Hi, we need a single-motor fixed-wing training drone. Our school teaches people to fly by hand first, then stabilised, then on automatic missions. We want about 100 aircraft a year. We run them ourselves and pay for every repair, so a broken wing, tail or undercarriage has to be swapped at the field with hand tools in a quarter of an hour, and our own workshop should be able to mend the rest. Cost matters, but this is a middle-priced machine, not the cheapest.

It carries our camera gimbal underneath: 2.3 kg, 70 mm across, hanging 120 mm below its mount, held by four M4 screws on a 40 mm square, and fed with 22.2 V at up to 2 A. Without the gimbal, but with its battery, the aircraft should weigh 3.2 kg. It should cruise at about 50 km/h, stay up for at least half an hour, and stand pull-ups to 4 g with the gimbal on. It takes off and lands on tarmac or short grass, and students drop it in, so it has to take 1.4 m/s of sink at full load with nothing bent. Our chargers are for six-cell lithium packs, 22.2 V nominal. Keep the propulsion within 900 W.

Our racks take a span of up to 2.2 m, and for the car it has to come apart so that no piece is longer than 1.3 m. We fly in dry weather, up to 35 °C. One more thing: an instructor must be able to make the whole aircraft dead from outside, with the hand at least 250 mm from the propeller.

## Design

## What the school's numbers ask for

My estimate of the finished empty mass is 3.8 kg, above the 3.2 kg wanted, so I size for 3.8 + 2.3 = 6.1 kg.

- Pull-up: 6.1 × 9.81 × 4 = 239 N on the wing, and 2.3 × 9.81 × 4 = 90 N on the payload mount.
- Landing: ½ × 6.1 × 1.4² = 6.0 J. I take 300 N on each wheel as the limit, about ten times the full weight.
- Half an hour on 80% of a 22.2 V, 6 Ah pack leaves 133 × 0.8 / 0.5 = 213 W. The gimbal may take 22.2 × 2 = 44 W of that, and radios and camera take 3 W, which leaves 166 W for flying.

## Choices that fix the layout

| Question | Chosen | Rejected, and why |
|---|---|---|
| Propeller | in front, one tail boom | Behind the wing: 0.24 kg of motor and propeller moves 0.64 m aft, so the 0.61 kg battery must go 0.25 m further forward, and two booms must clear a 381 mm propeller |
| Chord at 2 m span | 300 mm | 240 mm: the lift coefficient at 50 km/h and full load rises from 0.84 to 1.06, too near the stall |
| Wing body | ribs under a thin skin, about 0.83 kg by estimate | Solid rigid foam: 15.7 litres × 80 kg/m³ = 1.26 kg |
| Wing joint | two halves on a loose tube | One piece: 2 m won't go in the car |
| Boom | square tube | Round tube: only clamp friction and a pin would keep the tail level |

## A wing in two halves

Each half has a carbon spar that slides over a 600 mm joiner through the pod. A pin 141 mm behind the joiner sets the angle, and one M4 screw through a plywood lug holds the half on. The joiner floats 3 mm each way, so both roots seat on the pod.

The lift is 239 N / 2,000 mm = 0.120 N/mm. The bending stresses are:

- joiner at the pod's side: 0.120 × 940² / 2 / 256 mm³ = 207 MPa
- 22 x 20 mm spar just outside the joiner: 0.120 × 700² / 2 / 331 = 89 MPa
- 19.9 x 18.9 mm outer spar, where the main one ends: 0.120 × 465² / 2 / 144 = 90 MPa

The step in the spar puts material where the moment is. The skin is 0.4 mm plywood over ribs less than 80 mm apart.

## Pod, boom and balance

The pod is a plywood box 120 mm wide, which fits the 84 mm autopilot with a wing screw on each side of it. It tapers to 60 mm at the firewall. The battery fills the nose to balance the tail. The payload mount is centred 28% of the chord behind the leading edge, close to the estimated balance point of 29%, so the gimbal hardly changes the trim.

The boom is 25 mm square carbon with 1 mm walls. It is pushed against a lip, held by a cross screw and clamped in two collars. Tailplane and elevator have 0.111 m², about 0.60 m behind the wing's quarter chord: a tail volume of 0.37. That is modest, so the tailplane and fin are of 80 kg/m³ foam.

## Turning the propeller and the surfaces

The speed controller limits the motor to 38 A: 22.2 × 38 = 844 W. A full pack gives 25.2 V, which could pass 900 W in flight, so the autopilot trims the throttle there. At 450 rpm/V, 38 A gives nearly 0.8 N m. The 15 x 8 in propeller turns at about 8,000 rpm, and its mount is sized for 40 N of thrust. Its pitch gives 0.203 × 133 = 27 m/s at that standing speed.

The hinge torque needed is bounded by the full dynamic pressure at 27 m/s, 450 Pa, acting at mid-chord. Level flight with the propeller unloaded, or a dive, can be faster: the elevator servo's continuous torque lasts to about 29 m/s and its peak to 48 m/s, so a top airspeed must be set before release. All four servos give 0.47 N m on a 15 mm arm.

| Surface | Needed | Continuous | Peak |
|---|---|---|---|
| Aileron, 465 x 50 mm, horn 33 mm | 0.26 N m | 0.34 N m | 0.93 N m |
| Elevator, 640 x 38 mm, horn 24 mm | 0.21 N m | 0.25 N m | 0.68 N m |
| Rudder, 174 x 25 mm, horn 24 mm | 0.02 N m | 0.25 N m | 0.68 N m |

Ball links at both ends let the aileron and elevator rods work between a servo axis and a hinge axis that are square to each other.

## Legs that spring back

Both legs are one 5 mm bow. At 300 N a wheel, the end of its flat middle sees 300 × 133 / 142 mm³ = 281 MPa. Soft 5052 sheet would stay bent at that, so the bow is 7075-T6. As the legs spread the lever grows; I estimate 390 MPa, 11 J absorbed and 32 mm of sink, still to be tested.

The propeller sets the legs' height. Legs 74 mm shorter would save about 0.07 kg, but leave it only 8 mm above the ground with the pod level, and a blade that strikes the ground can throw pieces at people. These leave 82 mm, and 82 - 32 = 50 mm with the bow fully spread, less what the tyres give.

A taller aircraft tips onto its nose more easily. The wheels therefore stand about 75 mm ahead of the balance point, which is 15° from plumb with the pod level; 56 mm would give only 11°. Standing, the pod points up 16°, which I estimate is past the wing's stall, so the student must raise the tail before lift-off.

## Power, heat and a dead aircraft

An arming plug in the pod's left side carries the whole battery current. Pulling it kills every rail. The power board feeds servos, avionics and payload through separate fuses. The speed controller and video transmitter hang under the floor in the slipstream, and the hatch has four vents.

Aileron leads part at the wing roots, the right one also on the deck. Tail leads part on the boom.

## Pieces for 100 aircraft a year

At this number no piece justifies a mould.

| Pieces | Material | Process, and what it asks |
|---|---|---|
| Pod plates, ribs, webs | plywood, 1.5 to 6 mm | laser; tenons and slots locate most of them for gluing |
| Wing shells | plywood, 0.4 mm | laser, formed hot; curved one way, no radius under 11 mm |
| Hatch, deck, horn plates | ABS, 1.5 mm | laser, covers formed hot; curved one way |
| Tailplane, fin, ailerons | foam, painted | routed |
| Elevator edge | foam, painted | sawn wedge |
| Elevator, rudder | spruce | routed |
| Hinge spars, tail spar, fin post, trailing strips | spruce | sawn, drilled |
| Servo frames, horns, collars, brackets, cover lugs | PA12 | printed |
| Leg bow | aluminium 7075-T6 | laser; 25 mm radii, five thicknesses, can crack T6 bent cold, so it must be bent soft, then hardened |
| Cross mount | aluminium 6061-T6 | laser, countersunk |
| Kink splices, payload plate | aluminium 5052-H32 | laser; splices bent |
| Propeller adapter; axles | aluminium 6061-T6; stainless 303 | turned |
| Pushrods; skid | stainless 304; spring steel 301 | threaded; bent |
| Two circuit boards | FR4 | etched, soldered |

Carbon tubes, motor, propeller, servos, wheels, battery, speed controller and radios are bought.

## Building it, and swapping parts at the field

The pod is glued up on its floor, which locates most of its plates. The tail is built on the boom and slid in from behind. Undercarriage, motor, most of the electronics and the wings follow, then the deck, the battery, the hatch, the propeller and, just before flight, the arming plug.

- Wing: six hatch screws, one M4 screw, one plug.
- Undercarriage: four M4 screws from below.
- Tail: one cross screw, two pinch screws and two plugs. The pod's two lead sockets and the control aerial are stuck to the boom with foam tape, and must be peeled off and moved to the new one.

## Check against the brief

| Target | Verdict |
|---|---|
| 3.2 kg empty | missed: about 3.8 kg by estimate. I see no cheap way to save 0.6 kg while half an hour needs the 0.61 kg battery: can the school accept the extra weight? |
| Gimbal's room, screws and supply | screws and supply met: four M4 nuts on 40 mm; fused 22.2 V, 2 A. Room met standing, with about 110 mm under it; to be tested in a hard landing, when legs and tyres give |
| By hand, stabilised, automatic | to be tested: control receiver, autopilot and satellite receiver are fitted, but the firmware isn't shown and must be proved in each mode |
| 50 km/h, half an hour | to be tested: needs a lift-to-drag ratio of about 10 at full load, if half of the 166 W becomes thrust |
| 4 g with gimbal | to be tested; tubes at 207 MPa or less |
| 1.4 m/s sink | to be tested: 6.0 J against an estimated 11 J in both legs. One leg has half of that, so a landing on one wheel must be worked out, and the bow widened if it would bend |
| Tarmac and short grass | to be tested: 82 mm under the propeller with the pod level, about 50 mm with the bow fully spread, before the tyres give |
| Six cells, 900 W | six cells met, but the pack's 9-way balance socket needs an adapter to the usual 7-way charger lead. Power to be tested: 844 W at 22.2 V; on a full pack it rests on the autopilot's trim, failing which the limit must drop to 35 A: 25.2 × 35 = 882 W |
| Span 2.2 m, pieces 1.3 m | met: 2.0 m; longest piece 1,175 mm |
| Dead from outside, 250 mm | met: about 330 mm to the plug, which leaves 80 mm for the hand |
| 35 °C | to be tested, the video transmitter first |
| Swap in 15 minutes | to be tested; the tail is slowest |
| Workshop repair | to be tested: plywood and foam can be patched, but formed, printed and bent pieces come as spares |
| Middle price | not costed; parts and labour have yet to be priced |

Two weak spots matter most to a school. A student who lifts the tail too far, about 13° past level, will break propellers: down elevator must be limited for the take-off run, or the legs lengthened. And the balance point lies only about 7% of the chord ahead of the estimated neutral point, so added mass at the tail must be watched, and the tailplane enlarged if flight tests show too little stability for beginners.

design.py (build123d, millimetres) builds the pieces and their assembly, and ends with product, the parts list, where each made piece names the folder of its shop programs. Its other words: bodies: what moves as one, the first standing still; joins: how the copies of a body hold; joints: a tree, each at 0 in the pose drawn; loops: pins that close a linkage; rolls: how it runs on the floor; cables: drawn only; order: each copy with the way it comes from, and how far; show: about six seconds of the product at work; along: threaded on before the wire is fixed; carries: the load of its use; yearly: how many are made in a year; spec: the ratings, loads, sizes and flows of such a product; drives: what moves each axis; tools: tool points with their payload; balances: it walks, flies, swims or balances. Part 1 of 4:

FILE: design.py
"""A single-motor fixed-wing training UAV, standing tail down on its wheels and skid.

Places are given in the airframe's own frame: x toward the left wing tip, y aft from the wing's leading edge,
z up from the wing's flat underside. STAND sets that frame on the floor.
"""

import math
from functools import cache
from types import SimpleNamespace

from build123d import *


def sin(angle):
    return math.sin(math.radians(angle))


def cos(angle):
    return math.cos(math.radians(angle))


def tan(angle):
    return math.tan(math.radians(angle))


def between(start, end, bays):
    """The stations that part a length into even bays."""
    return [start + k * (end - start) / bays for k in range(1, bays)]


RIGHT, LEFT = SIDES = (-1, 1)
ON_FLOOR = (Align.CENTER, Align.CENTER, Align.MIN)
HANGING = (Align.CENTER, Align.CENTER, Align.MAX)
PLY, THICK_PLY = 3, 6
PLAY = 0.2  # of a tenon in its slot, and of a tube in its hole
LEAD_IN, EDGE_BREAK = 0.5, 0.3
CLEAR = {2: 2.2, 3: 3.4, 4: 4.5, 6: 6.4}
PITCH = {2: 0.4, 2.5: 0.45, 3: 0.5, 4: 0.7, 5: 0.8, 6: 1, 6.35: 0.706, 8: 1.25}
FLANGED = {3: (4.6, 8), 4: (5.6, 9)}  # barrel and flange of the knurled inserts for plywood
FLANGE_T, BARREL_L = 0.8, 5.5
TEE_NUT = (5.6, 8, 15, 1)  # M4: barrel and its length, flange and its thickness
WASHER = {3: (3.2, 7, 0.5), 4: (4.3, 9, 0.8), 5: (5.3, 15, 1), 8: (8.4, 16, 1.6)}  # ISO 7089, and ISO 7093 for M5
HEAT_SET_D = 4  # M3 heat-set insert

# Wing
SPAN, CHORD = 2000, 300
NOSE_R = 11  # the skin takes no tighter bend
CAMBER = ((12, 48), (33, 17), (220, 0))  # arcs from the leading edge to the crest: radius, slope at the end
BACK_R = 675  # from the crest to the trailing edge
CREST_R = CAMBER[-1][0]
CAMBER_POINTS, CAMBER_SLOPES = [(0, NOSE_R)], (90, *(slope for _, slope in CAMBER))
for (radius, slope), before in zip(CAMBER, CAMBER_SLOPES):
    CAMBER_POINTS.append((CAMBER_POINTS[-1][0] + radius * (sin(before) - sin(slope)), CAMBER_POINTS[-1][1] + radius * (cos(slope) - cos(before))))
CREST_Y, CREST_Z = CAMBER_POINTS[-1]
POD_HALF = 60
SHELL_L = SPAN / 2 - POD_HALF
SKIN, RIB_T = 0.4, 1.5  # birch aircraft plywood; root and tip ribs are thicker
RIB_PLAY, RIB_RIM, RIB_WINDOW_R = 0.1, 5, 4
RIB_WINDOWS = ((18, 63), (119, 213))
SPAR_AT, SPAR_D, JOINER_D, JOINER_L = (84, 21), 22, 20, 600
SPAR_L, TUBE_WALL, JOINER_FIT, JOINER_FLOAT = 475, 1, 0.1, 3  # the joiner floats so far each way, so that both wings always seat on the pod
OUTER_SPAR_D, OUTER_SPAR_WALL, SPAR_LAP = 19.9, 0.5, 60  # bonded into the main spar's end; outside the joiner each bears 90 MPa at 4 g
OUTER_SPAR_X = POD_HALF + SPAR_L - SPAR_LAP
OUTER_SPAR_L = SPAN / 2 - PLY - OUTER_SPAR_X
JOINER_STOP, JOINER_STOP_HOLE = (3, 26), 3.1  # an ISO 2338 pin across each spar
JOINER_STOP_X = (JOINER_L + JOINER_STOP[0]) / 2 + JOINER_FLOAT
PIN_AT, PIN_D, PIN_L, PIN_OUT, PIN_SLOT = (225, 10), 8, 95, 10, 11  # each wing's incidence pin, and its slot in the pod
WEB_Y, WEB_T, WEB_WINDOW = 68, 1.5, 22
HINGE_SPAR_W, TRAILING_W, TRAILING_LIP = 6, 14, (10, 2)
CONDUIT_AT, CONDUIT_D, CONDUIT_WALL = (108, 18), 12, 0.3
LEAD_AT, SERVO_SOCKET, SERVO_PLUG, SERVO_PLUG_IN = (203, 13), (10.5, 4, 18), (7.9, 2.7, 14), 9  # three-way servo connectors, one at each root
LUG_AT, LUG_W, LUG_HEAD, LUG_SLOT = (48, 116), 20, (36, 14), 6  # wing retainer
AILERON_X, AILERON_GAP = 533, 1.5
AILERON_HINGE = (250, 8)
AILERON_L = SPAN / 2 - AILERON_X - AILERON_GAP
AILERON_MID = SPAN / 2 - AILERON_L / 2
HINGE_SPAR_L = SPAN / 2 - AILERON_X
SPAR_HINGES = [130 * (k - 1.5) for k in range(4)]  # from the hinge spar's middle
AILERON_HINGES = {side: [x - side * AILERON_GAP / 2 for x in SPAR_HINGES] for side in SIDES}

# Control surfaces and their drives
HINGE_GAP, NOSE_GAP, NOSE_LAND, BEVEL = 1, 0.5, 1, 30  # ahead of and behind the hinge line
HINGE_HOLE, HINGE_D, HINGE_L = 3, 2.9, 11  # pinned hinge points
HINGE_FACE = AILERON_HINGE[0] - HINGE_GAP
AILERON_THROW, TAIL_THROW = 20, 25
RIGHT_AILERON_SET, LEFT_AILERON_SET, ELEVATOR_SET = -20, 4, -25
SERVO_W, SERVO_L, SERVO_BELOW, SERVO_ABOVE = 16.8, 32.4, 21, 8
SERVO_MID = (SERVO_W - SERVO_L) / 2  # middle of the case, from the output
SERVO_FLANGE, SERVO_FLANGE_T, SERVO_HOLES = 46, 2.5, 41
SERVO_BOSS, SPLINE_D, SPLINE_TOP = 10, 5.8, 14
ARM_R, ARM_T, ARM_TOP = 15, 2.2, 15
FRAME_RIM, FRAME_RIM_T, FRAME_PLUG, FRAME_R = (25, 53), 1, (20.4, 48), 3
FRAME_NOTCH = (5, 1.8)  # the servo's lead goes in with it
FRAME_HOLE = (FRAME_PLUG[0] + PLAY, FRAME_PLUG[1] + 1)
WING_SERVO_AT, TAIL_SERVO_AT = (751, 154), (31, 704)  # middles of the cases
SERVO_RIB_X = [WING_SERVO_AT[0] + side * (FRAME_HOLE[0] + RIB_T) / 2 for side in SIDES]  # two ribs carry each servo frame
INNER_BAYS, OUTER_BAYS = 6, 3  # from the root to the aileron, and on each side of the servo: the skin spans less than 80
RIB_X = [*between(POD_HALF + PLY / 2, AILERON_X - RIB_T / 2, INNER_BAYS), AILERON_X - RIB_T / 2]
OUTER_RIB_X = [*between(RIB_X[-1], SERVO_RIB_X[0], OUTER_BAYS), *SERVO_RIB_X, *between(SERVO_RIB_X[1], SPAN / 2 - PLY / 2, OUTER_BAYS)]
CONDUIT_X = (RIB_X[0] - RIB_T / 2, SERVO_RIB_X[0] + RIB_T / 2)
BALL_D, BALL_H, LINK_L, LINK_GRIP = 4.8, 7, 18, 7
ROD_D, ROD_THREAD = 2, 10
HORN_T, HORN_WEB, HORN_FOOT_W, HORN_FOOT_T, HORN_TOP_R = 2.5, 10, 10, 1.5, 3.5
AILERON_FOOT, TAIL_FOOT = (5.5, 27.5), (3.5, 19.5)  # the horns' feet, from the hinge line
HORN_SLOT_W, HORN_SLOT_DEPTH = 3.2, 6
HORN_PLATE_W, HORN_SCREW_X, HORN_BOSS = 18, 5.5, (6, 3.5)  # an aileron's horn is screwed through the foam
AILERON_HORN_H, TAIL_HORN_H = 33, 24
BALL_OFF = (HORN_T + BALL_H) / 2

# Pod
INNER = POD_HALF - PLY
COVER_T, COVER_PROUD = 1.5, 1
COVER_DROP = COVER_T - COVER_PROUD  # of the covers' underside below the wing's skin
POD_TOP = CREST_Z - COVER_DROP
KINK_Y, TAPER, NOSE_SLOPE, CREASE_R = -56, 7.5, 2, 100
FIREWALL_Y, FIREWALL_HALF, FIREWALL_BOTTOM = -286, 30, -38
NOSE_Y = FIREWALL_Y - THICK_PLY
NOSE_SIDE_L = (KINK_Y - FIREWALL_Y - PLY * sin(TAPER)) / cos(TAPER)
SEAM_Y = 130
VENT_AT, VENT = [(x, y) for x in (-25, 25) for y in (-14, 43)], (3.5, 22)
FINGER_L, FINGER_Y, NOSE_FINGERS = 24, (-20, 50, 130, 200, 265), (-40, -115, -190)
TENON_W, SIDE_TENON = 16, (16, 12)  # tenons of the formers; height and width of those in the sides
FRONT_FORMER_Y, SPAR_FORMER_Y, REAR_FORMER_Y = 12, 70, 170  # front faces
SPLICE_T, SPLICE_LAP, SPLICE_H, SPLICE_R = 1, 21, 32, 1.5
FORMER_TENON_X, FORMER_RIM, FORMER_WINDOW_R = 30, 5, 4
NOSE_TENON, CHIN_TENON, FLOOR_TENON_W = (5, 10), (-15, 10), 24  # in the firewall: height and width
AIR_WINDOW_TOP, ARCH_W, ARCH_TOP = 18, 28, -12  # in the firewall
CHIN_END, CHIN_RAKE, CHIN_BOTTOM = -165, 6, -30
BELLY_Y, BELLY_T = (-141, -74), 1.5
CHIN_TAB_Y = -212
CHIN_X = FIREWALL_HALF - PLY
DOUBLER_Y, DOUBLER_HALF, DOUBLER_WINDOW, DOUBLER_WINDOW_Y, BOOM_DOUBLER = (74, 168), 44, (50, 50), 109, (2 * INNER, 23)
BOOM_TENON, BOOM_WINDOW, BOOM_WINDOW_Z = (8, 8), (24, 6), 7  # of the former at the rear collar
TAIL_NOTCH = (22, 22)  # way of the tail leads
COVER_LUG, LUG_PEG, PEG_D, PEG_DOWN = (9, 10, 9), (6, 3), 4, 6
HATCH_SCREW_Y, DECK_SCREW_Y, NOSE_SCREW_ALONG = (-29, 104), (142, 255), -214
DECK_LEAD_X, DECK_LEAD_Y, DECK_LEAD_D, DECK_SOCKET_X = (-49, 30), LEAD_AT[0], 12, 17
GROMMET_BORE, GROMMET_D, GROMMET_LIP = 9, 15, 1
SMA_AT, SMA_D, SMA_THREAD, SMA_BODY = (37, 252), 6.35, 11, (8, 8, 7)  # SMA: 1/4-36
SMA_DOWN, SMA_HOLE, SMA_BRACKET, SMA_PLATE, SMA_PEG_Y = 4.5, 10, (14, 17, 15), 2, 14
ANTENNA_NUT, ANTENNA_CAP, ANTENNA_LEAN = (6, 18), (17, 15), 35
ANTENNA_PATH = [(0, 0, ANTENNA_NUT[1]), (-1, -5, 42), (-3, -12, 64), (-11, -14, 83)]

# Boom and tail
BOOM, BOOM_Y, BOOM_R = 25, (142, 758), 1.5
BOOM_TOP = -PLY
POD_CLAMP_Y, TAIL_CLAMP_Y = (150, 256), (636, 750)
BOOM_FORMER_Y = POD_CLAMP_Y[1] - BOOM_DOUBLER[1] / 2  # rear face
BOOM_STOP = (BOOM, 4, 9)  # a lip at each end of the boom
CROSS_Y, CROSS_HOLE, CROSS_SCREW_L = (POD_CLAMP_Y[0], TAIL_CLAMP_Y[0]), 3.2, 35  # an M3 screw through collar and boom takes the pull, at the pod and at the tail; the pinch screws only take up the play
CLAMP_W, CLAMP_WALL, CLAMP_EAR, CLAMP_GAP, CLAMP_X = 16, 4, 5, 1.5, 20.5  # slit collars
CLAMP_PLAN, CLAMP_R, TAIL_INSERT_L, BRACKET_WINDOW = (2 * CLAMP_X + 10, CLAMP_W), 3, 6, (8, 64)
BOOM_Z, TAIL_EAR_TOP = BOOM_TOP - BOOM / 2, CLAMP_GAP / 2 + TAIL_INSERT_L + 1
TAIL_T, TAIL_Z, TAIL_EDGE_R = 8, 4, 2
TAIL_FOAM, SURFACE_FOAM = 80, 150  # kg/m3 of the rigid polyurethane: tailplane and fin are light, for the balance; ailerons and elevator edge are dense, for their horns and thin edges
TAIL_HALF, TAIL_ROOT_Y, TAIL_TIP_Y, ELEVATOR_Y, ELEVATOR_CHORD = 320, 614, 651, 768, 38
TAIL_SPAR_W = 10
TAIL_SPAR_Y = ELEVATOR_Y - HINGE_GAP - TAIL_SPAR_W
SEAT_W, SEAT_T, SEAT_END, SEAT_RECESS = 110, 1.5, TAIL_SPAR_Y + 8, (14, 1)  # the plate under the tailplane
SEAT_Z = TAIL_Z - SEAT_T
ELEVATOR_HINGES = [115 * (k - 2.5) for k in range(6)]
STRIP, STRIP_SLOT_W = (1, 6), 1.5  # a carbon strip on edge, which keeps the tailplane from twisting off at speed
TAIL_STRIP_Y, TAIL_STRIP_L = 657, 560
FIN_SPAR_D, FIN_SPAR_Y, FIN_SPAR_L, FIN_SPAR_Z = 5, 724, 215, BOOM_TOP - BOOM - 2  # a carbon tube that stands in both walls of the boom and bears 30 N at the fin's tip
FIN_SPAR_HOLE, FIN_GROOVE_DEPTH = FIN_SPAR_D + PLAY, (TAIL_T + FIN_SPAR_D) / 2
SURFACE_FLAT, TRAILING_T = 20, 3
DORSAL_Y, DORSAL_TIP, FIN_KINK, FIN_TIP_Y, FIN_TOP = 500, 2, (652, 62), 710, 201
RUDDER_Y, RUDDER_FOOT, RUDDER_CHORDS = 790, 27, (22, 28)
FIN_POST_Y = RUDDER_Y - HINGE_GAP - TAIL_SPAR_W
FIN_TAB_Y, FIN_TAB_L = 702, 70
FIN_SLOT = (TAIL_T + PLAY, FIN_TAB_L + 4)
RUDDER_HINGES, RUDDER_HORN_Z = (55, 180), 32
TIE_Y, HANK_Y, TIE_W, TIE_T, TIE_NOTCH, TIE_TAIL = 588, 430, 4.8, 1, (9, 4), (40, 8, 60)  # the loose end: reach, droop, radius
TAIL_SOCKET_AT = (6.5, 304)  # the tail's leads part on the boom
DIPOLE_Y, DIPOLE_L, DIPOLE_BLOCK = 350, 152, (16, 10, 5)
SKID_D, SKID_R, SKID_SLOPE, SKID_BOSS, SKID_REACH = 2.5, 6, 25, 7, 7

# Undercarriage
WHEEL_D, TYRE_W, HUB_D, HUB_W, TRACK = 130, 40, 44, 30, 350
GEAR_Y, AXLE_Z, ATTITUDE = 12, -215, 16  # the propeller clears the floor by 179, by 82 with the pod level and by 50 with the bow fully spread as well
GEAR_PLATE_W, GEAR_BOLT_AT, SADDLE = 44, (30, 11), (72, 40)
GEAR_SCREW_L = 12  # it ends inside its nut, clear of the battery
LEG_TOP = -PLY - THICK_PLY
LEG_T, LEG_W, LEG_R, LEG_SLOPE, LEG_X = 5, 34, 25, 62, 150
LEG_KNEE = 59
AXLE_D, AXLE_AF, AXLE_FLOAT, AXLE_FILLET = 8, 12, 0.4, 0.8
STUD_D, AXLE_STUD, TIP_D, AXLE_TIP = 6, 14, 5, 9  # the threads through the leg and outside the wheel
AXLE_HEX = (TRACK - HUB_W - AXLE_FLOAT - LEG_T) / 2 - LEG_X
AXLE_END = AXLE_HEX + HUB_W + AXLE_FLOAT
AXLE_RELIEF, AXLE_FIT, STUD_CHAMFER = (3.9, 1.5), 0.2, 0.7

# Motor and propeller
THRUST_Z, MOUNT_HALF, MOUNT_T, MOUNT_ARM = -7, 22, 3, 12
MOTOR_D, MOTOR_L, MOTOR_PCD, MOTOR_BASE_T, MOTOR_CAN = 50, 34, 30, 6, (8, 24)
MOTOR_BEARING, MOTOR_BEARING_Z = (6, 13, 5), (2, 21)  # 686
ADAPTER_D, ADAPTER_T, ADAPTER_PCD, ADAPTER_PILOT, ADAPTER_FIT = 30, 4, 20, (10, 1.5), 0.05
PROP_SHAFT, PROP_STUD, PROP_THREAD = 8, 24, 13  # M8
PROP_D, PROP_HUB, PROP_SET = 381, (24, 12), -46.5
BLADE = ((8, 17, 10, 15), (24, 17, 7.5, 36), (45, 27, 5, 35), (70, 32, 4, 25), (95, 31, 3.4, 19), (130, 25, 2.6, 14), (165, 15, 1.8, 11), (PROP_D / 2, 7, 1.2, 10))  # radius, chord, thickness, angle
BLADE_SECTION = ((0.5, 0), (0.42, 0.36), (0.15, 0.6), (-0.2, 0.45), (-0.5, 0), (-0.2, -0.3), (0.15, -0.4), (0.42, -0.26))  # in chords and thicknesses
COUNTERSINK = 6.72  # ISO 10642 M3

# Equipment
BATTERY, BATTERY_Y = (57, 266, 20), -123  # twelve 18650 cells, three abreast in one layer; here they put the balance point at 29% of the chord, painted and wired
BATTERY_HEAD, BATTERY_HEAD_Y, BALANCE_WAYS = (57, 30, 8), -25, 9  # its protection board, and the charger's socket for the cell taps and the thermistor
STRAP_Y, STRAP_W, STRAP_T, STRAP_SLOT = (-150, -65), 16, 1, (3.5, 17)
ESC, ESC_Y, ESC_HOLES, ESC_TAPPED, ESC_FIN, ESC_SPACER = (32, 70, 14), -205, 50, 8, 3, (6, 20)
ESC_BOLTS = [(0, ESC_Y + end * ESC_HOLES / 2) for end in SIDES]
PAD, PAD_Y = (50, 20, 3), (*(y for _, y in ESC_BOLTS), *STRAP_Y, -18)  # two cover the speed controller's screws, which are sunk flush with the floor; the last lies ahead of the gear nuts
STOP_Y = BATTERY_Y - BATTERY[1] / 2 - PAD[2]  # rear face of the battery's stop
LEAD_WAY_AT, LEAD_WAY = (38, -106), (10, 24)  # each side of the battery; an XT60 plug goes through
BULLET_D, BULLET_IN, BULLET_OUT, BULLET_PITCH = 3.5, 6, 4, 7  # phase plugs
BOARD_T, BOARD_R, BOARD_HOLE, BOARD_INSET = 1.6, 3, 3.2, 4
POWER_BOARD, POWER_AT, SPACER = (76, 50), (17, 42), (6, 6)
AUTOPILOT, AUTOPILOT_Y, DAMPER, DAMPER_STUD, DAMPER_TAPPED = (84, 50), 125, (8, 8), 5, 4
PLUG_GRIP = 0.04
XH_PITCH, XH_DEPTH, XH_H, XH_MATED = 2.5, 5.75, 7, 9.8  # JST XH
AUTOPILOT_PORTS = {  # ways, x, y, turn
    "throttle": (3, -29, 20.5, 0), "rudder": (3, -18, 20.5, 0), "elevator": (3, -6, 20.5, 0), "right aileron": (3, 6, 20.5, 0), "left aileron": (3, 18, 20.5, 0),
    "payload": (5, -25.5, -20.5, 0), "power": (10, -3, -20.5, 0), "camera": (3, 17, -20.5, 0), "button": (3, 28.5, -20.5, 0),
    "receiver": (4, -37.5, -9.5, 90), "satellites": (6, -37.5, 7, 90), "video": (4, 37.5, -7, 90), "telemetry": (4, 37.5, 7, 90)}
POWER_PORTS = {"supply": (10, 14.5, 20.5, 0), "payload supply": (2, 33.5, 5, 90)}
XT60, XT60_AT, XT60_PITCH, XT60_PLUG_L = (15.6, 16, 8.4), (-34, -8.5), 7.2, 9  # Amass XT60
XT60_PIN_X, XT60_PIN_HOLE = XT60_AT[0] + 6, 2.7
ARMING_PADS, BATTERY_PADS, WIRE_PAD_HOLE = ((-20, 18), (-11.5, 18)), ((-28, 4.3), (-28, 12.8)), 3.75  # for 12 AWG
BATTERY_PLUG_AT = (-15, -100)  # plug and socket lie on a pad between the pack's straps, close under the hatch, on free leads: they are lifted out and parted with both hands
ARMING_AT, ARMING_FLANGE, ARMING_HOLES, ARMING_LOOP = (-17, 10), (34, 3, 16), 25, 5.6  # Amass XT60E, in the left side
BUTTON_AT, BUTTON_D, BUTTON_PITCH, BUTTON_THREAD, BUTTON_L, BUTTON_BODY_D = (-45.5, SPLICE_H / 2), 8, 0.75, 8, 18, 6.5  # M8 x 0.75, in the left side
CAMERA_AT, CAMERA, CAMERA_DOWN, CAMERA_TILT, CAMERA_CHEEK = (42, -178), 19, 51, 10, 2
CAMERA_YOKE, CAMERA_STEM_W, CAMERA_PEG_Y = CAMERA + PLAY + 2 * CAMERA_CHEEK, 10, 7
CAMERA_SCREW_AT = (CAMERA_AT[0] - (CAMERA_YOKE - CAMERA_STEM_W) / 2, CAMERA_AT[1])
GPS, GPS_AT = (25, 25, 8), (-32, 195)
TELEMETRY, TELEMETRY_AT = (20, 26, 6), (34, 195)
RECEIVER, RECEIVER_AT = (14, 20, 5), (-20, 224)
VIDEO, VIDEO_AT, VIDEO_HOLES, VIDEO_TAPPED, VIDEO_WAY = (32, 36, 15), (35, 220), 22, 6, (10, 16)  # it hangs under the floor beside the boom, in the slipstream
VIDEO_GROOVE, VIDEO_GROOVES, VIDEO_PITCH = (3.2, 8), 6, 5  # with 63 cm2 of fins it runs 30 K over still air
PAYLOAD_PLATE, PAYLOAD_PLATE_Y, PAYLOAD_T, PAYLOAD_SPACER = (80, 70), 92, 3, (8, 12)
PAYLOAD_Y, PAYLOAD_SQUARE, PAYLOAD_WINDOW, CLINCH_HOLE = 85, 40, 40, 5.4
PAYLOAD_SOCKET_AT, PAYLOAD_WAYS = (0, 97, 1), 7
PAYLOAD_BOLTS = [(x, y) for x in (-33, 33) for y in (81, 121)]

GEAR_BOLTS = [(side * GEAR_BOLT_AT[0], GEAR_Y + end * GEAR_BOLT_AT[1]) for side in SIDES for end in SIDES]
LUG_BOLTS = [(side * LUG_AT[0], LUG_AT[1]) for side in SIDES]
BOOM_BOLTS = [(side * CLAMP_X, y) for y in POD_CLAMP_Y for side in SIDES]
MOUNT_BOLTS = [(x * MOUNT_HALF, y * MOUNT_HALF) for x in SIDES for y in SIDES]
VIDEO_BOLTS = [(VIDEO_AT[0] + side * VIDEO_HOLES / 2, VIDEO_AT[1]) for side in SIDES]
ARMING_SCREWS = [Pos(end * ARMING_HOLES / 2, XT60[1] / 2, XT60[2] / 2) * Rot(-90, 0, 0) for end in SIDES]  # outside the pod, from the arming plug's socket
PHASE_SOCKETS = [Pos(k * BULLET_PITCH, ESC[1] / 2, (ESC[2] - ESC_FIN) / 2) * Rot(-90, 0, 0) for k in (-1, 0, 1)]  # in the speed controller's front


def board_holes(size, y0=0):
    return [(x * (size[0] / 2 - BOARD_INSET), y0 + y * (size[1] / 2 - BOARD_INSET)) for x in SIDES for y in SIDES]


def xh_width(ways):
    return XH_PITCH * (ways + 1) - 0.1


def camber(y, drop=0):
    """Height of the wing's upper surface, or of a parallel to it that lies lower by drop."""
    radius = BACK_R if y > CREST_Y else CREST_R
    return CREST_Z - radius + math.sqrt((radius - drop) ** 2 - (y - CREST_Y) ** 2)


def back_slope(y, drop=0):
    return math.degrees(math.asin(max(y - CREST_Y, 0) / (BACK_R - drop)))


def on_back(x, y, drop=0):
    """A place on the wing's back or a parallel to it, z square to the surface."""
    return Pos(x, y, camber(y, drop)) * Rot(-back_slope(y, drop), 0, 0)


def under_cover(x, y):
    return on_back(x, y, COVER_DROP) if y > CREST_Y else Pos(x, y, POD_TOP)


def nose_wall(side):
    """The inside of a nose side at the kink; y runs aft along it."""
    return Pos(side * INNER, KINK_Y) * Rot(0, 0, -side * TAPER)


def facing(side):
    """Turns a piece that is drawn for the left side to either side."""
    return Rot(0, 0, 90 - 90 * side)


FLIP = Rot(180, 0, 0)
POWER_PLACE = Pos(*POWER_AT, FLANGE_T + SPACER[1])
POWER_BOLTS = [(POWER_AT[0] + x, y) for x, y in board_holes(POWER_BOARD, POWER_AT[1])]
STAND = Pos(0, 0, WHEEL_D / 2 + GEAR_Y * sin(ATTITUDE) - AXLE_Z * cos(ATTITUDE)) * Rot(-ATTITUDE, 0, 0)
NOSE_FALL = math.degrees(math.atan(tan(NOSE_SLOPE) * cos(TAPER)))  # along a nose side's top edge
NOSE_LUGS = [nose_wall(side) * Pos(0, 0, POD_TOP) * Rot(NOSE_FALL, 0, 0) * Pos(-side * COVER_LUG[0] / 2, NOSE_SCREW_ALONG) * facing(side) for side in SIDES]
HATCH_LUGS = NOSE_LUGS + [under_cover(side * (INNER - COVER_LUG[0] / 2), y) * facing(side) for y in HATCH_SCREW_Y for side in SIDES]
DECK_LUGS = [under_cover(side * (INNER - COVER_LUG[0] / 2), y) * facing(side) for y in DECK_SCREW_Y for side in SIDES]
SMA_PLACE = under_cover(*SMA_AT) * Pos(0, 0, -SMA_DOWN)
ANTENNA_END = Pos(*ANTENNA_PATH[-1]) * Rot(0, -ANTENNA_LEAN, 0)
SKID_Z = BOOM_TOP - BOOM - SKID_BOSS / 2
SKID_START = TAIL_CLAMP_Y[1] - CLAMP_W / 2
SKID_KNEE = CLAMP_W + SKID_REACH
SKID_L = ((STAND * Pos(0, SKID_START + SKID_KNEE, SKID_Z)).position.Z - SKID_D / 2) / sin(SKID_SLOPE + ATTITUDE)
AILERON_HORN_X = {side: side * (WING_SERVO_AT[0] - AILERON_MID) - ARM_R + BALL_OFF for side in SIDES}
ELEVATOR_HORN_X = TAIL_SERVO_AT[0] - ARM_R - BALL_OFF
HORN_SCREWS = [(side * HORN_SCREW_X, sum(AILERON_FOOT) / 2) for side in SIDES]


# ---------------------------------------------------------------- sketches that several pieces share

def aerofoil(end=CHORD, drop=0):
    """The flat-bottomed wing section as far aft as end, or a parallel to it that lies inside it by drop."""
    points = [(y + drop * sin(slope), z - drop * cos(slope)) for (y, z), slope in zip(CAMBER_POINTS, CAMBER_SLOPES)]
    with BuildSketch() as sketch:
        with BuildLine():
            RadiusArc((NOSE_R, drop), points[0], NOSE_R - drop)
            for (radius, _), start, stop in zip(CAMBER, points, points[1:]):
                RadiusArc(start, stop, radius - drop)
            RadiusArc(points[-1], (end, camber(end, drop)), BACK_R - drop)
            Polyline((end, camber(end, drop)), (end, drop), (NOSE_R, drop))
        make_face()
    return sketch.sketch


def bay(front, rear, bottom, drop, top_r, bottom_r=0):
    """What lies between two stations, above bottom and under the upper surface lowered by drop."""
    stations = [front, CREST_Y, rear] if front < CREST_Y < rear else [front, rear]
    with BuildSketch() as sketch:
        with BuildLine():
            for start, stop in zip(stations, stations[1:]):
                RadiusArc((start, camber(start, drop)), (stop, camber(stop, drop)), (BACK_R if stop > CREST_Y else CREST_R) - drop)
            Polyline((rear, camber(rear, drop)), (rear, bottom), (front, bottom), (front, camber(front, drop)))
        make_face()
        fillet([v for v in sketch.vertices() if v.Y > bottom + 1 and abs(v.X - CREST_Y) > 1], top_r)
        if bottom_r:
            fillet(sketch.vertices().group_by(Axis.Y)[0], bottom_r)
    return sketch.sketch


def tenon(width, length=PLY):
    """A tenon along +y with lead-in corners."""
    half = width / 2
    with BuildSketch() as sketch:
        Polygon((-half, 0), (half, 0), (half, length - LEAD_IN), (half - LEAD_IN, length), (LEAD_IN - half, length), (-half, length - LEAD_IN), align=None)
    return sketch.sketch


def rounded(size, radius):
    with BuildSketch() as sketch:
        RectangleRounded(*size[:2], radius)
    return sketch.sketch


def aileron_section():
    """About the hinge line, y aft."""
    y0, z0 = AILERON_HINGE
    reach = 2 * z0
    with BuildSketch() as sketch:
        with Locations((-y0, -z0)):
            add(aerofoil())
        Polygon((NOSE_GAP, NOSE_LAND / 2), (NOSE_GAP, -NOSE_LAND / 2), (NOSE_GAP + reach * tan(BEVEL), -NOSE_LAND / 2 - reach), (CHORD, 0),
                (NOSE_GAP + reach * tan(BEVEL), NOSE_LAND / 2 + reach), align=None, mode=Mode.INTERSECT)
    return sketch.sketch


def tail_section(chord):
    """Elevator or rudder about the hinge line: bevelled nose, flat land, tapered trailing edge."""
    shoulder = NOSE_GAP + (TAIL_T - NOSE_LAND) / 2 * tan(BEVEL)
    upper = [(chord, TRAILING_T / 2), (SURFACE_FLAT, TAIL_T / 2), (shoulder, TAIL_T / 2), (NOSE_GAP, NOSE_LAND / 2)]
    with BuildSketch() as sketch:
        Polygon(*upper, *[(y, -z) for y, z in reversed(upper)], align=None)
    return sketch.sketch


def horn_slot(foot, play=0):
    """Under a horn's foot, for its tongue"""
    with BuildSketch() as sketch:
        with Locations((0, sum(foot) / 2)):
            SlotOverall(foot[1] - foot[0] - 2 * LEAD_IN - play, HORN_SLOT_W - play, rotation=90)
    return sketch.sketch


def drill_along_y(places, depth, way):
    """Blind holes for the hinge points, each with the drill's point."""
    with BuildPart() as holes:
        with Locations(*[Pos(*place) * Rot(-90 * way, 0, 0) for place in places]):
            Cylinder(HINGE_HOLE / 2, depth, align=ON_FLOOR)
            with Locations((0, 0, depth)):
                Cone(HINGE_HOLE / 2, 0, HINGE_HOLE / 2 / tan(59), align=ON_FLOOR)
    return holes.part


# ---------------------------------------------------------------- wing

def make_left_wing_shell():
    """One sheet, formed hot round the nose and bonded to ribs, web and strips; it is painted gloss white."""
    with BuildPart() as shell:
        with BuildSketch(Plane.YZ):
            add(aerofoil())
            add(aerofoil(drop=SKIN), mode=Mode.SUBTRACT)
        extrude(amount=SHELL_L)
        with Locations((AILERON_X - POD_HALF, HINGE_FACE)):
            Box(SHELL_L, CHORD, CREST_Z, align=Align.MIN, mode=Mode.SUBTRACT)
        extrude(on_back(WING_SERVO_AT[0] - POD_HALF, WING_SERVO_AT[1]) * rounded(FRAME_HOLE, FRAME_R), PLY, both=True, mode=Mode.SUBTRACT)
    return shell.part


def make_right_wing_shell():
    with BuildPart() as shell:
        add(make_left_wing_shell())
        mirror(about=Plane.YZ, mode=Mode.REPLACE)
    return shell.part


RIB_DROP = SKIN + RIB_PLAY
WEB_TOP = camber(WEB_Y - WEB_T / 2, RIB_DROP)
RIB_END, OUTER_RIB_END = CHORD - TRAILING_W, HINGE_FACE - HINGE_SPAR_W


def rib_blank(end, windows, spar_d):
    """A rib's outline inside the skin, with its windows and the spar's hole; a long rib's tail laps over the trailing strip's lip."""
    with BuildSketch() as sketch:
        add(aerofoil(end, RIB_DROP))
        for front, rear in windows:
            add(bay(front, rear, SKIN + RIB_RIM, SKIN + RIB_RIM, RIB_WINDOW_R, RIB_WINDOW_R), mode=Mode.SUBTRACT)
        with Locations(SPAR_AT):
            Circle((spar_d + PLAY) / 2, mode=Mode.SUBTRACT)
        with Locations((RIB_END, SKIN)):
            Rectangle(*TRAILING_LIP, align=(Align.MAX, Align.MIN), mode=Mode.SUBTRACT)
    return sketch.sketch


def rib(end, spar_d, holes):
    """Its slot is half-lapped into a notch of the web"""
    with BuildPart() as plate:
        with BuildSketch():
            add(rib_blank(end, RIB_WINDOWS, spar_d))
            with Locations((WEB_Y, 0)):
                Rectangle(WEB_T + PLAY, WEB_TOP, mode=Mode.SUBTRACT)
            for place, d in ((CONDUIT_AT, CONDUIT_D), *holes):
                with Locations(place):
                    Circle((d + PLAY) / 2, mode=Mode.SUBTRACT)
        extrude(amount=RIB_T)
    return plate.part


def make_wing_rib():
    return rib(RIB_END, SPAR_D, [(PIN_AT, PIN_D)])


def make_outer_rib():
    return rib(OUTER_RIB_END, OUTER_SPAR_D, [])


def make_root_rib():
    with BuildPart() as plate:
        with BuildSketch():
            add(rib_blank(RIB_END, (RIB_WINDOWS[0], (LUG_AT[1] + LUG_HEAD[0] / 2, RIB_WINDOWS[1][1])), SPAR_D))
            with Locations(PIN_AT):
                Circle((PIN_D + PLAY) / 2, mode=Mode.SUBTRACT)
            with Locations((LUG_AT[1], 1.5 * PLY)):
                Rectangle(LUG_W + PLAY, PLY + PLAY, mode=Mode.SUBTRACT)
        extrude(amount=PLY)
    return plate.part


def make_tip_rib():
    with BuildPart() as plate:
        with BuildSketch():
            add(aerofoil(OUTER_RIB_END, RIB_DROP))
        extrude(amount=PLY)
    return plate.part


def make_spar_web():
    """Its notches space the ribs, and it closes the nose into a torsion box; x is the distance from the pod's middle"""
    stations = [POD_HALF + PLY / 2, *RIB_X, *OUTER_RIB_X, SPAN / 2 - PLY / 2]
    with BuildPart() as web:
        with BuildSketch():
            with Locations((POD_HALF + PLY, RIB_DROP)):
                Rectangle(SHELL_L - 2 * PLY, WEB_TOP - RIB_DROP, align=Align.MIN)
            with Locations(*[(x, WEB_TOP) for x in stations[1:-1]]):
                Rectangle(RIB_T + PLAY, WEB_TOP, mode=Mode.SUBTRACT)
            for inner, outer in zip(stations, stations[1:]):
                if outer - inner > 2 * WEB_WINDOW:
                    with Locations(((inner + outer) / 2, (RIB_DROP + WEB_TOP) / 2)):
                        SlotOverall(outer - inner - WEB_WINDOW, WEB_WINDOW, mode=Mode.SUBTRACT)
        extrude(amount=WEB_T)
    return web.part


def strip_section(front, rear):
    """What lies between the skins from front to rear, about its lower front corner."""
    return [(0, 0), (rear - front, 0), (rear - front, camber(rear, SKIN) - SKIN), (0, camber(front, SKIN) - SKIN)]


def trailing_section():
    """Its rebate leaves a lip under the ribs' tails."""
    length, height = TRAILING_LIP
    return [(-length, 0), *strip_section(RIB_END, CHORD)[1:], (0, height), (-length, height)]


def make_trailing_strip():
    """Closes the skins behind the ribs"""
    with BuildPart() as strip:
        with BuildSketch(Plane.YZ):
            Polygon(*trailing_section(), align=None)
        extrude(amount=(AILERON_X - POD_HALF) / 2, both=True)
    return strip.part


def make_hinge_spar():
    """Closes the skins ahead of the aileron and takes its hinge points"""
    with BuildPart() as spar:
        with BuildSketch(Plane.YZ):
            Polygon(*strip_section(OUTER_RIB_END, HINGE_FACE), align=None)
        extrude(amount=HINGE_SPAR_L / 2, both=True)
        with Locations(*[Pos(x, 0, AILERON_HINGE[1] - SKIN) * Rot(90, 0, 0) for x in SPAR_HINGES]):
            Hole(HINGE_HOLE / 2)
    return spar.part


def make_wing_lug():
    """Its head bears inside the root rib, its eye is screwed down in the pod and is slotted for the scatter of the plywood"""
    neck = POD_HALF + PLY - LUG_AT[0]
    with BuildPart() as lug:
        with BuildSketch() as outline:
            with Locations((neck, 0)):
                Rectangle(neck + LUG_W / 2 - 1, LUG_W, align=(Align.MAX, Align.CENTER))
                Rectangle(LUG_HEAD[1], LUG_HEAD[0], align=(Align.MIN, Align.CENTER))
            fillet(outline.vertices().group_by(Axis.X)[0], LUG_W / 3)
            SlotOverall(LUG_SLOT, CLEAR[4], mode=Mode.SUBTRACT)
        extrude(amount=PLY)
    return lug.part


def aileron_top():
    """The aileron's surface under the middle of its horn, above the hinge line."""
    return camber(AILERON_HINGE[0] + sum(AILERON_FOOT) / 2) - AILERON_HINGE[1]


def aileron(side):
    with BuildPart() as blade:
        extrude(Plane.YZ * aileron_section(), AILERON_L / 2, both=True)
        extrude(Pos(AILERON_HORN_X[side], 0, aileron_top() - HORN_SLOT_DEPTH) * horn_slot(AILERON_FOOT), 2 * HORN_SLOT_DEPTH, mode=Mode.SUBTRACT)
        add(drill_along_y([(x, NOSE_GAP, 0) for x in AILERON_HINGES[side]], HINGE_L, 1), mode=Mode.SUBTRACT)
        with Locations(*[(AILERON_HORN_X[side] + x, y) for x, y in HORN_SCREWS]):
            Hole(CLEAR[2] / 2)
    return blade.part


def make_right_aileron():
    return aileron(RIGHT)


def make_left_aileron():
    return aileron(LEFT)


# ---------------------------------------------------------------- pod

def make_floor():
    front = INNER - (KINK_Y - FIREWALL_Y) * tan(TAPER)
    with BuildPart() as floor:
        with BuildSketch():
            Polygon((front, FIREWALL_Y), (INNER, KINK_Y), (INNER, CHORD), (-INNER, CHORD), (-INNER, KINK_Y), (-front, FIREWALL_Y), align=None)
            # fingers for the sides, tenon for the firewall
            with Locations(*[Pos(side * INNER, y) for side in SIDES for y in FINGER_Y], *[nose_wall(side) * Pos(0, y) for side in SIDES for y in NOSE_FINGERS]):
                Rectangle(2 * PLY, FINGER_L)
            with Locations((0, FIREWALL_Y)):
                add(tenon(FLOOR_TENON_W, THICK_PLY), rotation=180)
            # slots for the formers, the chin, and the battery's straps and stop
            with Locations(*[(side * FORMER_TENON_X, y + PLY / 2) for side in SIDES for y in (FRONT_FORMER_Y, SPAR_FORMER_Y, REAR_FORMER_Y)]):
                Rectangle(TENON_W + PLAY, PLY + PLAY, mode=Mode.SUBTRACT)
            with Locations(*[(side * (CHIN_X + PLY / 2), CHIN_TAB_Y) for side in SIDES]):
                Rectangle(PLY + PLAY, FINGER_L + PLAY, mode=Mode.SUBTRACT)
            with Locations(*[(side * (BATTERY[0] + STRAP_T) / 2, y) for side in SIDES for y in STRAP_Y]):
                Rectangle(*STRAP_SLOT, mode=Mode.SUBTRACT)
            with Locations((0, STOP_Y - THICK_PLY / 2)):
                Rectangle(FLOOR_TENON_W + PLAY, THICK_PLY + PLAY, mode=Mode.SUBTRACT)
            # seats of the boom's collars
            with Locations(*[(0, y) for y in POD_CLAMP_Y]):
                RectangleRounded(CLAMP_PLAN[0] + PLAY, CLAMP_W + PLAY, CLAMP_R, mode=Mode.SUBTRACT)
            # ways for leads
            with Locations(*[(side * LEAD_WAY_AT[0], LEAD_WAY_AT[1]) for side in SIDES]):
                RectangleRounded(*LEAD_WAY, FORMER_WINDOW_R, mode=Mode.SUBTRACT)
            with Locations(VIDEO_AT):
                RectangleRounded(*VIDEO_WAY, BOARD_R, mode=Mode.SUBTRACT)
            with Locations(PAYLOAD_SOCKET_AT[:2]):
                Rectangle(xh_width(PAYLOAD_WAYS) + PLAY, XH_DEPTH + PLAY, mode=Mode.SUBTRACT)
            with Locations((0, CHORD)):
                RectangleRounded(TAIL_NOTCH[0], 2 * TAIL_NOTCH[1], FORMER_WINDOW_R, mode=Mode.SUBTRACT)
            # holes for inserts, screws and fittings
            for places, d in ((GEAR_BOLTS, TEE_NUT[0]), (LUG_BOLTS, FLANGED[4][0]), (PAYLOAD_BOLTS + POWER_BOLTS + board_holes(AUTOPILOT, AUTOPILOT_Y), FLANGED[3][0]),
                              (VIDEO_BOLTS + [CAMERA_SCREW_AT], CLEAR[3]), ([(CAMERA_SCREW_AT[0], CAMERA_AT[1] + CAMERA_PEG_Y)], PEG_D)):
                with Locations(*places):
                    Circle(d / 2, mode=Mode.SUBTRACT)
        extrude(amount=PLY)
        with Locations(*[(*place, PLY) for place in ESC_BOLTS]):
            CounterSinkHole(CLEAR[3] / 2, COUNTERSINK / 2, counter_sink_angle=90)
    return floor.part


def make_right_centre_side():
    with BuildPart() as side:
        with BuildSketch():
            with BuildLine():
                Polyline((CHORD, camber(CHORD, COVER_DROP)), (CHORD, -PLY), (KINK_Y, -PLY), (KINK_Y, POD_TOP), (CREST_Y, POD_TOP))
                RadiusArc((CREST_Y, POD_TOP), (CHORD, camber(CHORD, COVER_DROP)), BACK_R - COVER_DROP)
            make_face()
            with Locations(*[(y, -PLY) for y in FINGER_Y]):
                Rectangle(FINGER_L + PLAY, 2 * PLY, mode=Mode.SUBTRACT)
            # behind the wing root: formers' tenons, wing lug, joiner, incidence pin, aileron socket, pegs of the cover lugs
            for y, thickness, (z, width) in ((REAR_FORMER_Y + PLY / 2, PLY, SIDE_TENON), (BOOM_FORMER_Y - THICK_PLY / 2, THICK_PLY, BOOM_TENON)):
                with Locations((y, z)):
                    Rectangle(thickness + PLAY, width + PLAY, mode=Mode.SUBTRACT)
            with Locations((LUG_AT[1], 1.5 * PLY)):
                Rectangle(LUG_W + 2 * PLAY, PLY + 2 * PLAY, mode=Mode.SUBTRACT)
            with Locations(SPAR_AT):
                Circle((JOINER_D + JOINER_FIT) / 2, mode=Mode.SUBTRACT)
            with Locations(PIN_AT):
                SlotOverall(PIN_SLOT, PIN_D + PLAY, mode=Mode.SUBTRACT)
            with Locations(LEAD_AT):
                Rectangle(SERVO_SOCKET[0] + PLAY, SERVO_SOCKET[1] + PLAY, mode=Mode.SUBTRACT)
            with Locations(*[Pos(y, under_cover(0, y).position.Z) * Rot(0, 0, -back_slope(y, COVER_DROP)) * Pos(0, -PEG_DOWN) for y in HATCH_SCREW_Y + DECK_SCREW_Y]):
                Rectangle(LUG_PEG[0] + PLAY, LUG_PEG[1] + PLAY, mode=Mode.SUBTRACT)
        extrude(amount=PLY)
    return side.part


def make_left_centre_side():
    """Ahead of the wing it also takes the arming plug's socket and the safety button"""
    with BuildPart() as side:
        add(make_right_centre_side())
        with BuildSketch():
            with Locations(ARMING_AT):
                Rectangle(XT60[0] + 2 * PLAY, XT60[2] + 2 * PLAY)
                with GridLocations(ARMING_HOLES, 0, 2, 1):
                    Circle(CLEAR[3] / 2)
            with Locations(BUTTON_AT):
                Circle((BUTTON_D + PLAY) / 2)
        extrude(amount=PLY, mode=Mode.SUBTRACT)
    return side.part


def make_nose_side():
    with BuildPart() as side:
        with BuildSketch():
            Polygon((0, -PLY), (0, POD_TOP), (-NOSE_SIDE_L, POD_TOP - NOSE_SIDE_L * tan(NOSE_FALL)), (-NOSE_SIDE_L, -PLY), align=None)
            with Locations((-NOSE_SIDE_L, NOSE_TENON[0])):
                add(tenon(NOSE_TENON[1], THICK_PLY), rotation=90)
            with Locations(*[(y, -PLY) for y in NOSE_FINGERS]):
                Rectangle(FINGER_L + PLAY, 2 * PLY, mode=Mode.SUBTRACT)
            with Locations(Pos(0, POD_TOP) * Rot(0, 0, NOSE_FALL) * Pos(NOSE_SCREW_ALONG, -PEG_DOWN)):
                Rectangle(LUG_PEG[0] + PLAY, LUG_PEG[1] + PLAY, mode=Mode.SUBTRACT)
        extrude(amount=PLY)
    return side.part


def make_kink_splice():
    """Stands on the floor in the pod's kink and is bonded to a nose side and a centre side; on the left the safety button goes through it"""
    with BuildPart() as splice:
        with BuildSketch():
            with BuildLine():
                for inset in (0, SPLICE_T):
                    nose = Vector(-inset, -SPLICE_LAP).rotate(Axis.Z, -TAPER)
                    FilletPolyline((-inset, SPLICE_LAP), (-inset, inset * tan(TAPER / 2)), nose, radius=SPLICE_R + SPLICE_T - inset)
                Line((0, SPLICE_LAP), (-SPLICE_T, SPLICE_LAP))
                Line(nose, Vector(0, -SPLICE_LAP).rotate(Axis.Z, -TAPER))
            make_face()
        extrude(amount=SPLICE_H / 2, both=True)
        with Locations(Pos(0, BUTTON_AT[0] - KINK_Y) * Rot(0, 90, 0)):
            Hole((BUTTON_D + PLAY) / 2)
    return splice.part


def former(height, side_tenons):
    """A bulkhead with two windows for leads, plugs and air"""
    window_w = INNER - 1.5 * FORMER_RIM
    with BuildPart() as plate:
        with BuildSketch():
            Rectangle(2 * INNER, height, align=(Align.CENTER, Align.MIN))
            with Locations(*[(side * FORMER_TENON_X, 0) for side in SIDES]):
                add(tenon(TENON_W), rotation=180)
            for side in SIDES if side_tenons else ():
                with Locations((side * INNER, SIDE_TENON[0])):
                    add(tenon(SIDE_TENON[1]), rotation=-90 * side)
            with Locations((0, height / 2)), GridLocations(window_w + FORMER_RIM, 0, 2, 1):
                RectangleRounded(window_w, height - 2 * FORMER_RIM, FORMER_WINDOW_R, mode=Mode.SUBTRACT)
        extrude(amount=PLY)
    return plate.part


def make_centre_former():
    return former(POD_TOP, side_tenons=False)


def make_rear_former():
    return former(camber(REAR_FORMER_Y + PLY, COVER_DROP), side_tenons=True)


def make_boom_former():
    """Bonded to the rear collar's doubler, it takes the tail's load into both sides"""
    with BuildPart() as plate:
        with BuildSketch():
            Rectangle(2 * INNER, camber(BOOM_FORMER_Y, COVER_DROP), align=(Align.CENTER, Align.MIN))
            for side in SIDES:
                with Locations((side * INNER, BOOM_TENON[0])):
                    add(tenon(BOOM_TENON[1]), rotation=-90 * side)
            with Locations((0, BOOM_WINDOW_Z)):
                SlotOverall(*BOOM_WINDOW, mode=Mode.SUBTRACT)
        extrude(amount=THICK_PLY)
    return plate.part


def make_battery_stop():
    """A padded wall ahead of the battery; the front former stands behind it"""
    with BuildPart() as plate:
        with BuildSketch():
            Rectangle(BATTERY[0], PAD[1], align=(Align.CENTER, Align.MIN))
            add(tenon(FLOOR_TENON_W), rotation=180)
        extrude(amount=THICK_PLY)
    return plate.part


def make_firewall():
    top = POD_TOP - (KINK_Y - NOSE_Y) * tan(NOSE_SLOPE)
    nose_notch = FIREWALL_HALF - INNER + (KINK_Y - NOSE_Y) * tan(TAPER) + PLAY
    with BuildPart() as wall:
        with BuildSketch() as outline:
            with Locations((0, FIREWALL_BOTTOM)):
                Rectangle(2 * FIREWALL_HALF, top - FIREWALL_BOTTOM, align=(Align.CENTER, Align.MIN))
            fillet(outline.vertices().group_by(Axis.Y)[0], PLY)
            for (z, width), depth in ((NOSE_TENON, nose_notch), (CHIN_TENON, PLY + PLAY / 2)):
                with Locations(*[(side * FIREWALL_HALF, z) for side in SIDES]):
                    Rectangle(2 * depth, width + PLAY, mode=Mode.SUBTRACT)
            # the battery's air enters over the floor's tenon; the speed controller's air and the phase leads pass through the arch
            with Locations((0, -PLY)):
                Rectangle(FLOOR_TENON_W + PLAY, AIR_WINDOW_TOP + PLY, align=(Align.CENTER, Align.MIN), mode=Mode.SUBTRACT)
            fillet(outline.vertices().filter_by_position(Axis.Y, AIR_WINDOW_TOP, AIR_WINDOW_TOP), FORMER_WINDOW_R)
            with Locations((0, FIREWALL_BOTTOM)):
                RectangleRounded(ARCH_W, 2 * (ARCH_TOP - FIREWALL_BOTTOM), 2 * FORMER_WINDOW_R, mode=Mode.SUBTRACT)
            with Locations(*[(x, THRUST_Z + z) for x, z in MOUNT_BOLTS]):
                Circle(FLANGED[4][0] / 2, mode=Mode.SUBTRACT)
        extrude(amount=THICK_PLY)
    return wall.part


def make_chin_side():
    """Braces the firewall and guards the speed controller; the chin is open below and at the rear."""
    with BuildPart() as side:
        with BuildSketch():
            Polygon((FIREWALL_Y, CHIN_BOTTOM), (CHIN_END - CHIN_RAKE, CHIN_BOTTOM), (CHIN_END, -PLY), (FIREWALL_Y, -PLY), align=None)
            with Locations((CHIN_TAB_Y, -PLY)):
                add(tenon(FINGER_L))
            with Locations((FIREWALL_Y, CHIN_TENON[0])):
                add(tenon(CHIN_TENON[1], THICK_PLY), rotation=90)
        extrude(amount=PLY)
    return side.part

def make_belly_plate():
    """Bonded under the floor and both nose sides, between the battery's straps."""
    half = [(POD_HALF - (KINK_Y - y) * tan(TAPER), y) for y in BELLY_Y]
    with BuildPart() as plate:
        with BuildSketch():
            Polygon(*half, *[(-x, y) for x, y in reversed(half)], align=None)
            with Locations(*[(side * LEAD_WAY_AT[0], LEAD_WAY_AT[1]) for side in SIDES]):
                RectangleRounded(*LEAD_WAY, FORMER_WINDOW_R, mode=Mode.SUBTRACT)
        extrude(amount=BELLY_T)
    return plate.part


def make_centre_doubler():
    """Spreads the loads of wing lugs, payload and front boom clamp"""
    front, rear = DOUBLER_Y
    with BuildPart() as plate:
        with BuildSketch():
            with Locations((0, (front + rear) / 2)):
                RectangleRounded(2 * DOUBLER_HALF, rear - front, FORMER_WINDOW_R)
            with Locations((0, LUG_AT[1])):
                Rectangle(2 * INNER, LUG_W)
            with Locations((0, DOUBLER_WINDOW_Y)):
                RectangleRounded(*DOUBLER_WINDOW, FORMER_WINDOW_R, mode=Mode.SUBTRACT)
            with Locations(*LUG_BOLTS):
                Circle(FLANGED[4][0] / 2, mode=Mode.SUBTRACT)
            with Locations(*BOOM_BOLTS[:2], (0, CROSS_Y[0]), *PAYLOAD_BOLTS, *board_holes(AUTOPILOT, AUTOPILOT_Y)):
                Circle(FLANGED[3][0] / 2, mode=Mode.SUBTRACT)
        extrude(amount=PLY)
    return plate.part


def make_boom_doubler():
    with BuildPart() as plate:
        with BuildSketch():
            RectangleRounded(*BOOM_DOUBLER, FORMER_WINDOW_R)
            with GridLocations(2 * CLAMP_X, 0, 2, 1):
                Circle(FLANGED[3][0] / 2, mode=Mode.SUBTRACT)
            with Locations((SMA_AT[0], SMA_PEG_Y - BOOM_DOUBLER[1] / 2)):
                Circle(PEG_D / 2, mode=Mode.SUBTRACT)
        extrude(amount=PLY)
    return plate.part


def make_gear_plate():
    with BuildPart() as plate:
        with BuildSketch():
            RectangleRounded(2 * INNER, GEAR_PLATE_W, FORMER_WINDOW_R)
            for places, d in ((GEAR_BOLTS, TEE_NUT[0] + PLAY), (POWER_BOLTS[::2], FLANGED[3][0])):
                with Locations(*[(x, y - GEAR_Y) for x, y in places]):
                    Circle(d / 2, mode=Mode.SUBTRACT)
        extrude(amount=THICK_PLY)
    return plate.part


def back_strip(front, rear):
    """The section of a cover that follows the wing's back."""
    corners = [(on_back(0, y, COVER_DROP) * Pos(0, 0, lift)).position for y, lift in ((front, 0), (rear, 0), (rear, COVER_T), (front, COVER_T))]
    a, b, c, d = [(corner.Y, corner.Z) for corner in corners]
    with BuildSketch() as sketch:
        with BuildLine():
            RadiusArc(a, b, BACK_R - COVER_DROP)
            Line(b, c)
            RadiusArc(d, c, BACK_R + COVER_PROUD)
            Line(d, a)
        make_face()
    return sketch.sketch


def hatch_plan():
    front = POD_HALF - (KINK_Y - NOSE_Y) * tan(TAPER)
    return [(front, NOSE_Y), (POD_HALF, KINK_Y), (POD_HALF, CHORD), (-POD_HALF, CHORD), (-POD_HALF, KINK_Y), (-front, NOSE_Y)]


def make_hatch():
    tip = POD_TOP - (KINK_Y - NOSE_Y) * tan(NOSE_SLOPE)
    with BuildPart() as hatch:
        with BuildSketch(Plane.YZ) as section:
            Polygon((NOSE_Y, tip), (KINK_Y, POD_TOP), (CREST_Y, POD_TOP), (CREST_Y, POD_TOP + COVER_T), (KINK_Y - COVER_T * tan(NOSE_SLOPE / 2), POD_TOP + COVER_T),
                    (NOSE_Y, tip + COVER_T / cos(NOSE_SLOPE)), align=None)
            for lift in (0, COVER_T):
                fillet(section.vertices().sort_by_distance((KINK_Y, POD_TOP + lift, 0))[0], CREASE_R + lift)
            add(back_strip(CREST_Y, SEAM_Y - PLAY))
        extrude(amount=POD_HALF, both=True)
        with BuildSketch():
            Polygon(*hatch_plan(), align=None)
            with Locations(*VENT_AT):
                SlotOverall(VENT[1], VENT[0], rotation=90, mode=Mode.SUBTRACT)
        extrude(amount=2 * POD_TOP, mode=Mode.INTERSECT)
        with Locations(*HATCH_LUGS):
            Cylinder(CLEAR[3] / 2, 4 * COVER_T, mode=Mode.SUBTRACT)
    return hatch.part


DECK_HOLES = [(place, CLEAR[3]) for place in DECK_LUGS] + [(under_cover(x, DECK_LEAD_Y), DECK_LEAD_D) for x in DECK_LEAD_X] + [(under_cover(*SMA_AT), SMA_HOLE)]


def make_deck():
    with BuildPart() as deck:
        extrude(Plane.YZ * back_strip(SEAM_Y + PLAY, CHORD), POD_HALF, both=True)
        for place, d in DECK_HOLES:
            with Locations(place):
                Cylinder(d / 2, 4 * COVER_T, mode=Mode.SUBTRACT)
    return deck.part


def make_cover_lug():
    """Glued inside a pod side, where its oblong peg sets its tilt; its insert takes a screw of the hatch or deck"""
    depth, width, height = COVER_LUG
    with BuildPart() as lug:
        Box(depth, width, height, align=HANGING)
        fillet(lug.edges().filter_by(Axis.Z).group_by(Axis.X)[0], depth / 2 - LEAD_IN)
        with Locations(((depth + PLY) / 2, 0, -PEG_DOWN)):
            Box(PLY, *LUG_PEG)
        chamfer(lug.edges().group_by(Axis.X)[-1], EDGE_BREAK)
        Hole(HEAT_SET_D / 2, PEG_DOWN)
    return lug.part


def make_antenna_bracket():
    """Pegged and bonded on the boom's doubler; the antenna's jack slides into its slot and can't turn in the corner under it"""
    seat, room = Pos(-SMA_AT[0], -BOOM_FORMER_Y, -PLY) * SMA_PLACE, 2 * SMA_BRACKET[1]
    with BuildPart() as bracket:
        Box(*SMA_BRACKET, align=(Align.CENTER, Align.MIN, Align.MIN))
        split(bisect_by=Plane(seat).offset(SMA_PLATE), keep=Keep.BOTTOM)
        with Locations(seat * Pos(SMA_BODY[0] / 2 + PLAY, SMA_BODY[1] / 2 + PLAY)):
            Box(room, room, room, align=Align.MAX, mode=Mode.SUBTRACT)
        with BuildSketch(Plane(seat)):
            with Locations((-room / 2, 0)):
                SlotCenterToCenter(room, SMA_D + PLAY)
        extrude(amount=SMA_PLATE, mode=Mode.SUBTRACT)
        with Locations((0, SMA_PEG_Y)):
            Cylinder((PEG_D - PLAY) / 2, PLY - LEAD_IN, align=HANGING)
        chamfer(bracket.edges().group_by(Axis.Z)[0], EDGE_BREAK)
    return bracket.part


def make_battery_pad():
    with BuildPart() as pad:
        with BuildSketch():
            RectangleRounded(*PAD[:2], BOARD_R)
        extrude(amount=PAD[2])
    return pad.part


def make_payload_plate():
    """Four M4 nuts on a 40 square under the balance point take the camera gimbal, whose plug goes up through the window"""
    with BuildPart() as plate:
        with BuildSketch():
            with Locations((0, PAYLOAD_PLATE_Y)):
                RectangleRounded(*PAYLOAD_PLATE, THICK_PLY)
            with Locations((0, PAYLOAD_Y)):
                Circle(PAYLOAD_WINDOW / 2, mode=Mode.SUBTRACT)
                with GridLocations(PAYLOAD_SQUARE, PAYLOAD_SQUARE, 2, 2):
                    Circle(CLINCH_HOLE / 2, mode=Mode.SUBTRACT)
        extrude(amount=PAYLOAD_T)
        with Locations(*[Pos(*place) * FLIP for place in PAYLOAD_BOLTS]):
            CounterSinkHole(CLEAR[3] / 2, COUNTERSINK / 2, counter_sink_angle=90)
    return plate.part


def make_camera_bracket():
    """A stem beside the chin holds the pilot's camera below the firewall, where it sees the whole horizon"""
    web, stem_x = 5, CAMERA_SCREW_AT[0] - CAMERA_AT[0]
    yoke_top = CAMERA - 1 - CAMERA_DOWN
    with BuildPart() as bracket:
        with BuildSketch(Plane.YZ):
            with BuildLine():
                Polyline((-web, -CAMERA_DOWN), (-web, 0), (2 * web, 0), (2 * web, yoke_top - web), (web, -CAMERA_DOWN))
                ThreePointArc((web, -CAMERA_DOWN), (0, -CAMERA_DOWN - web), (-web, -CAMERA_DOWN))
            make_face()
            with Locations((0, -CAMERA_DOWN)):
                Circle(CLEAR[2] / 2, mode=Mode.SUBTRACT)
        extrude(amount=CAMERA_YOKE / 2, both=True)
        with Locations((0, 0, yoke_top - web)):
            Box(CAMERA + PLAY, 2 * CAMERA, 2 * CAMERA, align=HANGING, mode=Mode.SUBTRACT)
        with Locations((stem_x + CAMERA_STEM_W / 2, 0, yoke_top)):
            Box(CAMERA_YOKE, 2 * CAMERA, CAMERA_DOWN, align=(Align.MIN, Align.CENTER, Align.MIN), mode=Mode.SUBTRACT)
        with Locations((stem_x, 0)):
            Hole(HEAT_SET_D / 2, PEG_DOWN)
        with Locations((stem_x, CAMERA_PEG_Y)):
            Cylinder((PEG_D - PLAY) / 2, PLY - LEAD_IN, align=ON_FLOOR)
        chamfer(bracket.edges().group_by(Axis.Z)[-1], EDGE_BREAK)
    return bracket.part


def board(size, wire_holes=()):
    with BuildPart() as plate:
        with BuildSketch():
            RectangleRounded(*size, BOARD_R)
            with Locations(*board_holes(size)):
                Circle(BOARD_HOLE / 2, mode=Mode.SUBTRACT)
            for places, d in wire_holes:
                with Locations(*places):
                    Circle(d / 2, mode=Mode.SUBTRACT)
        extrude(amount=BOARD_T)
    return plate.part
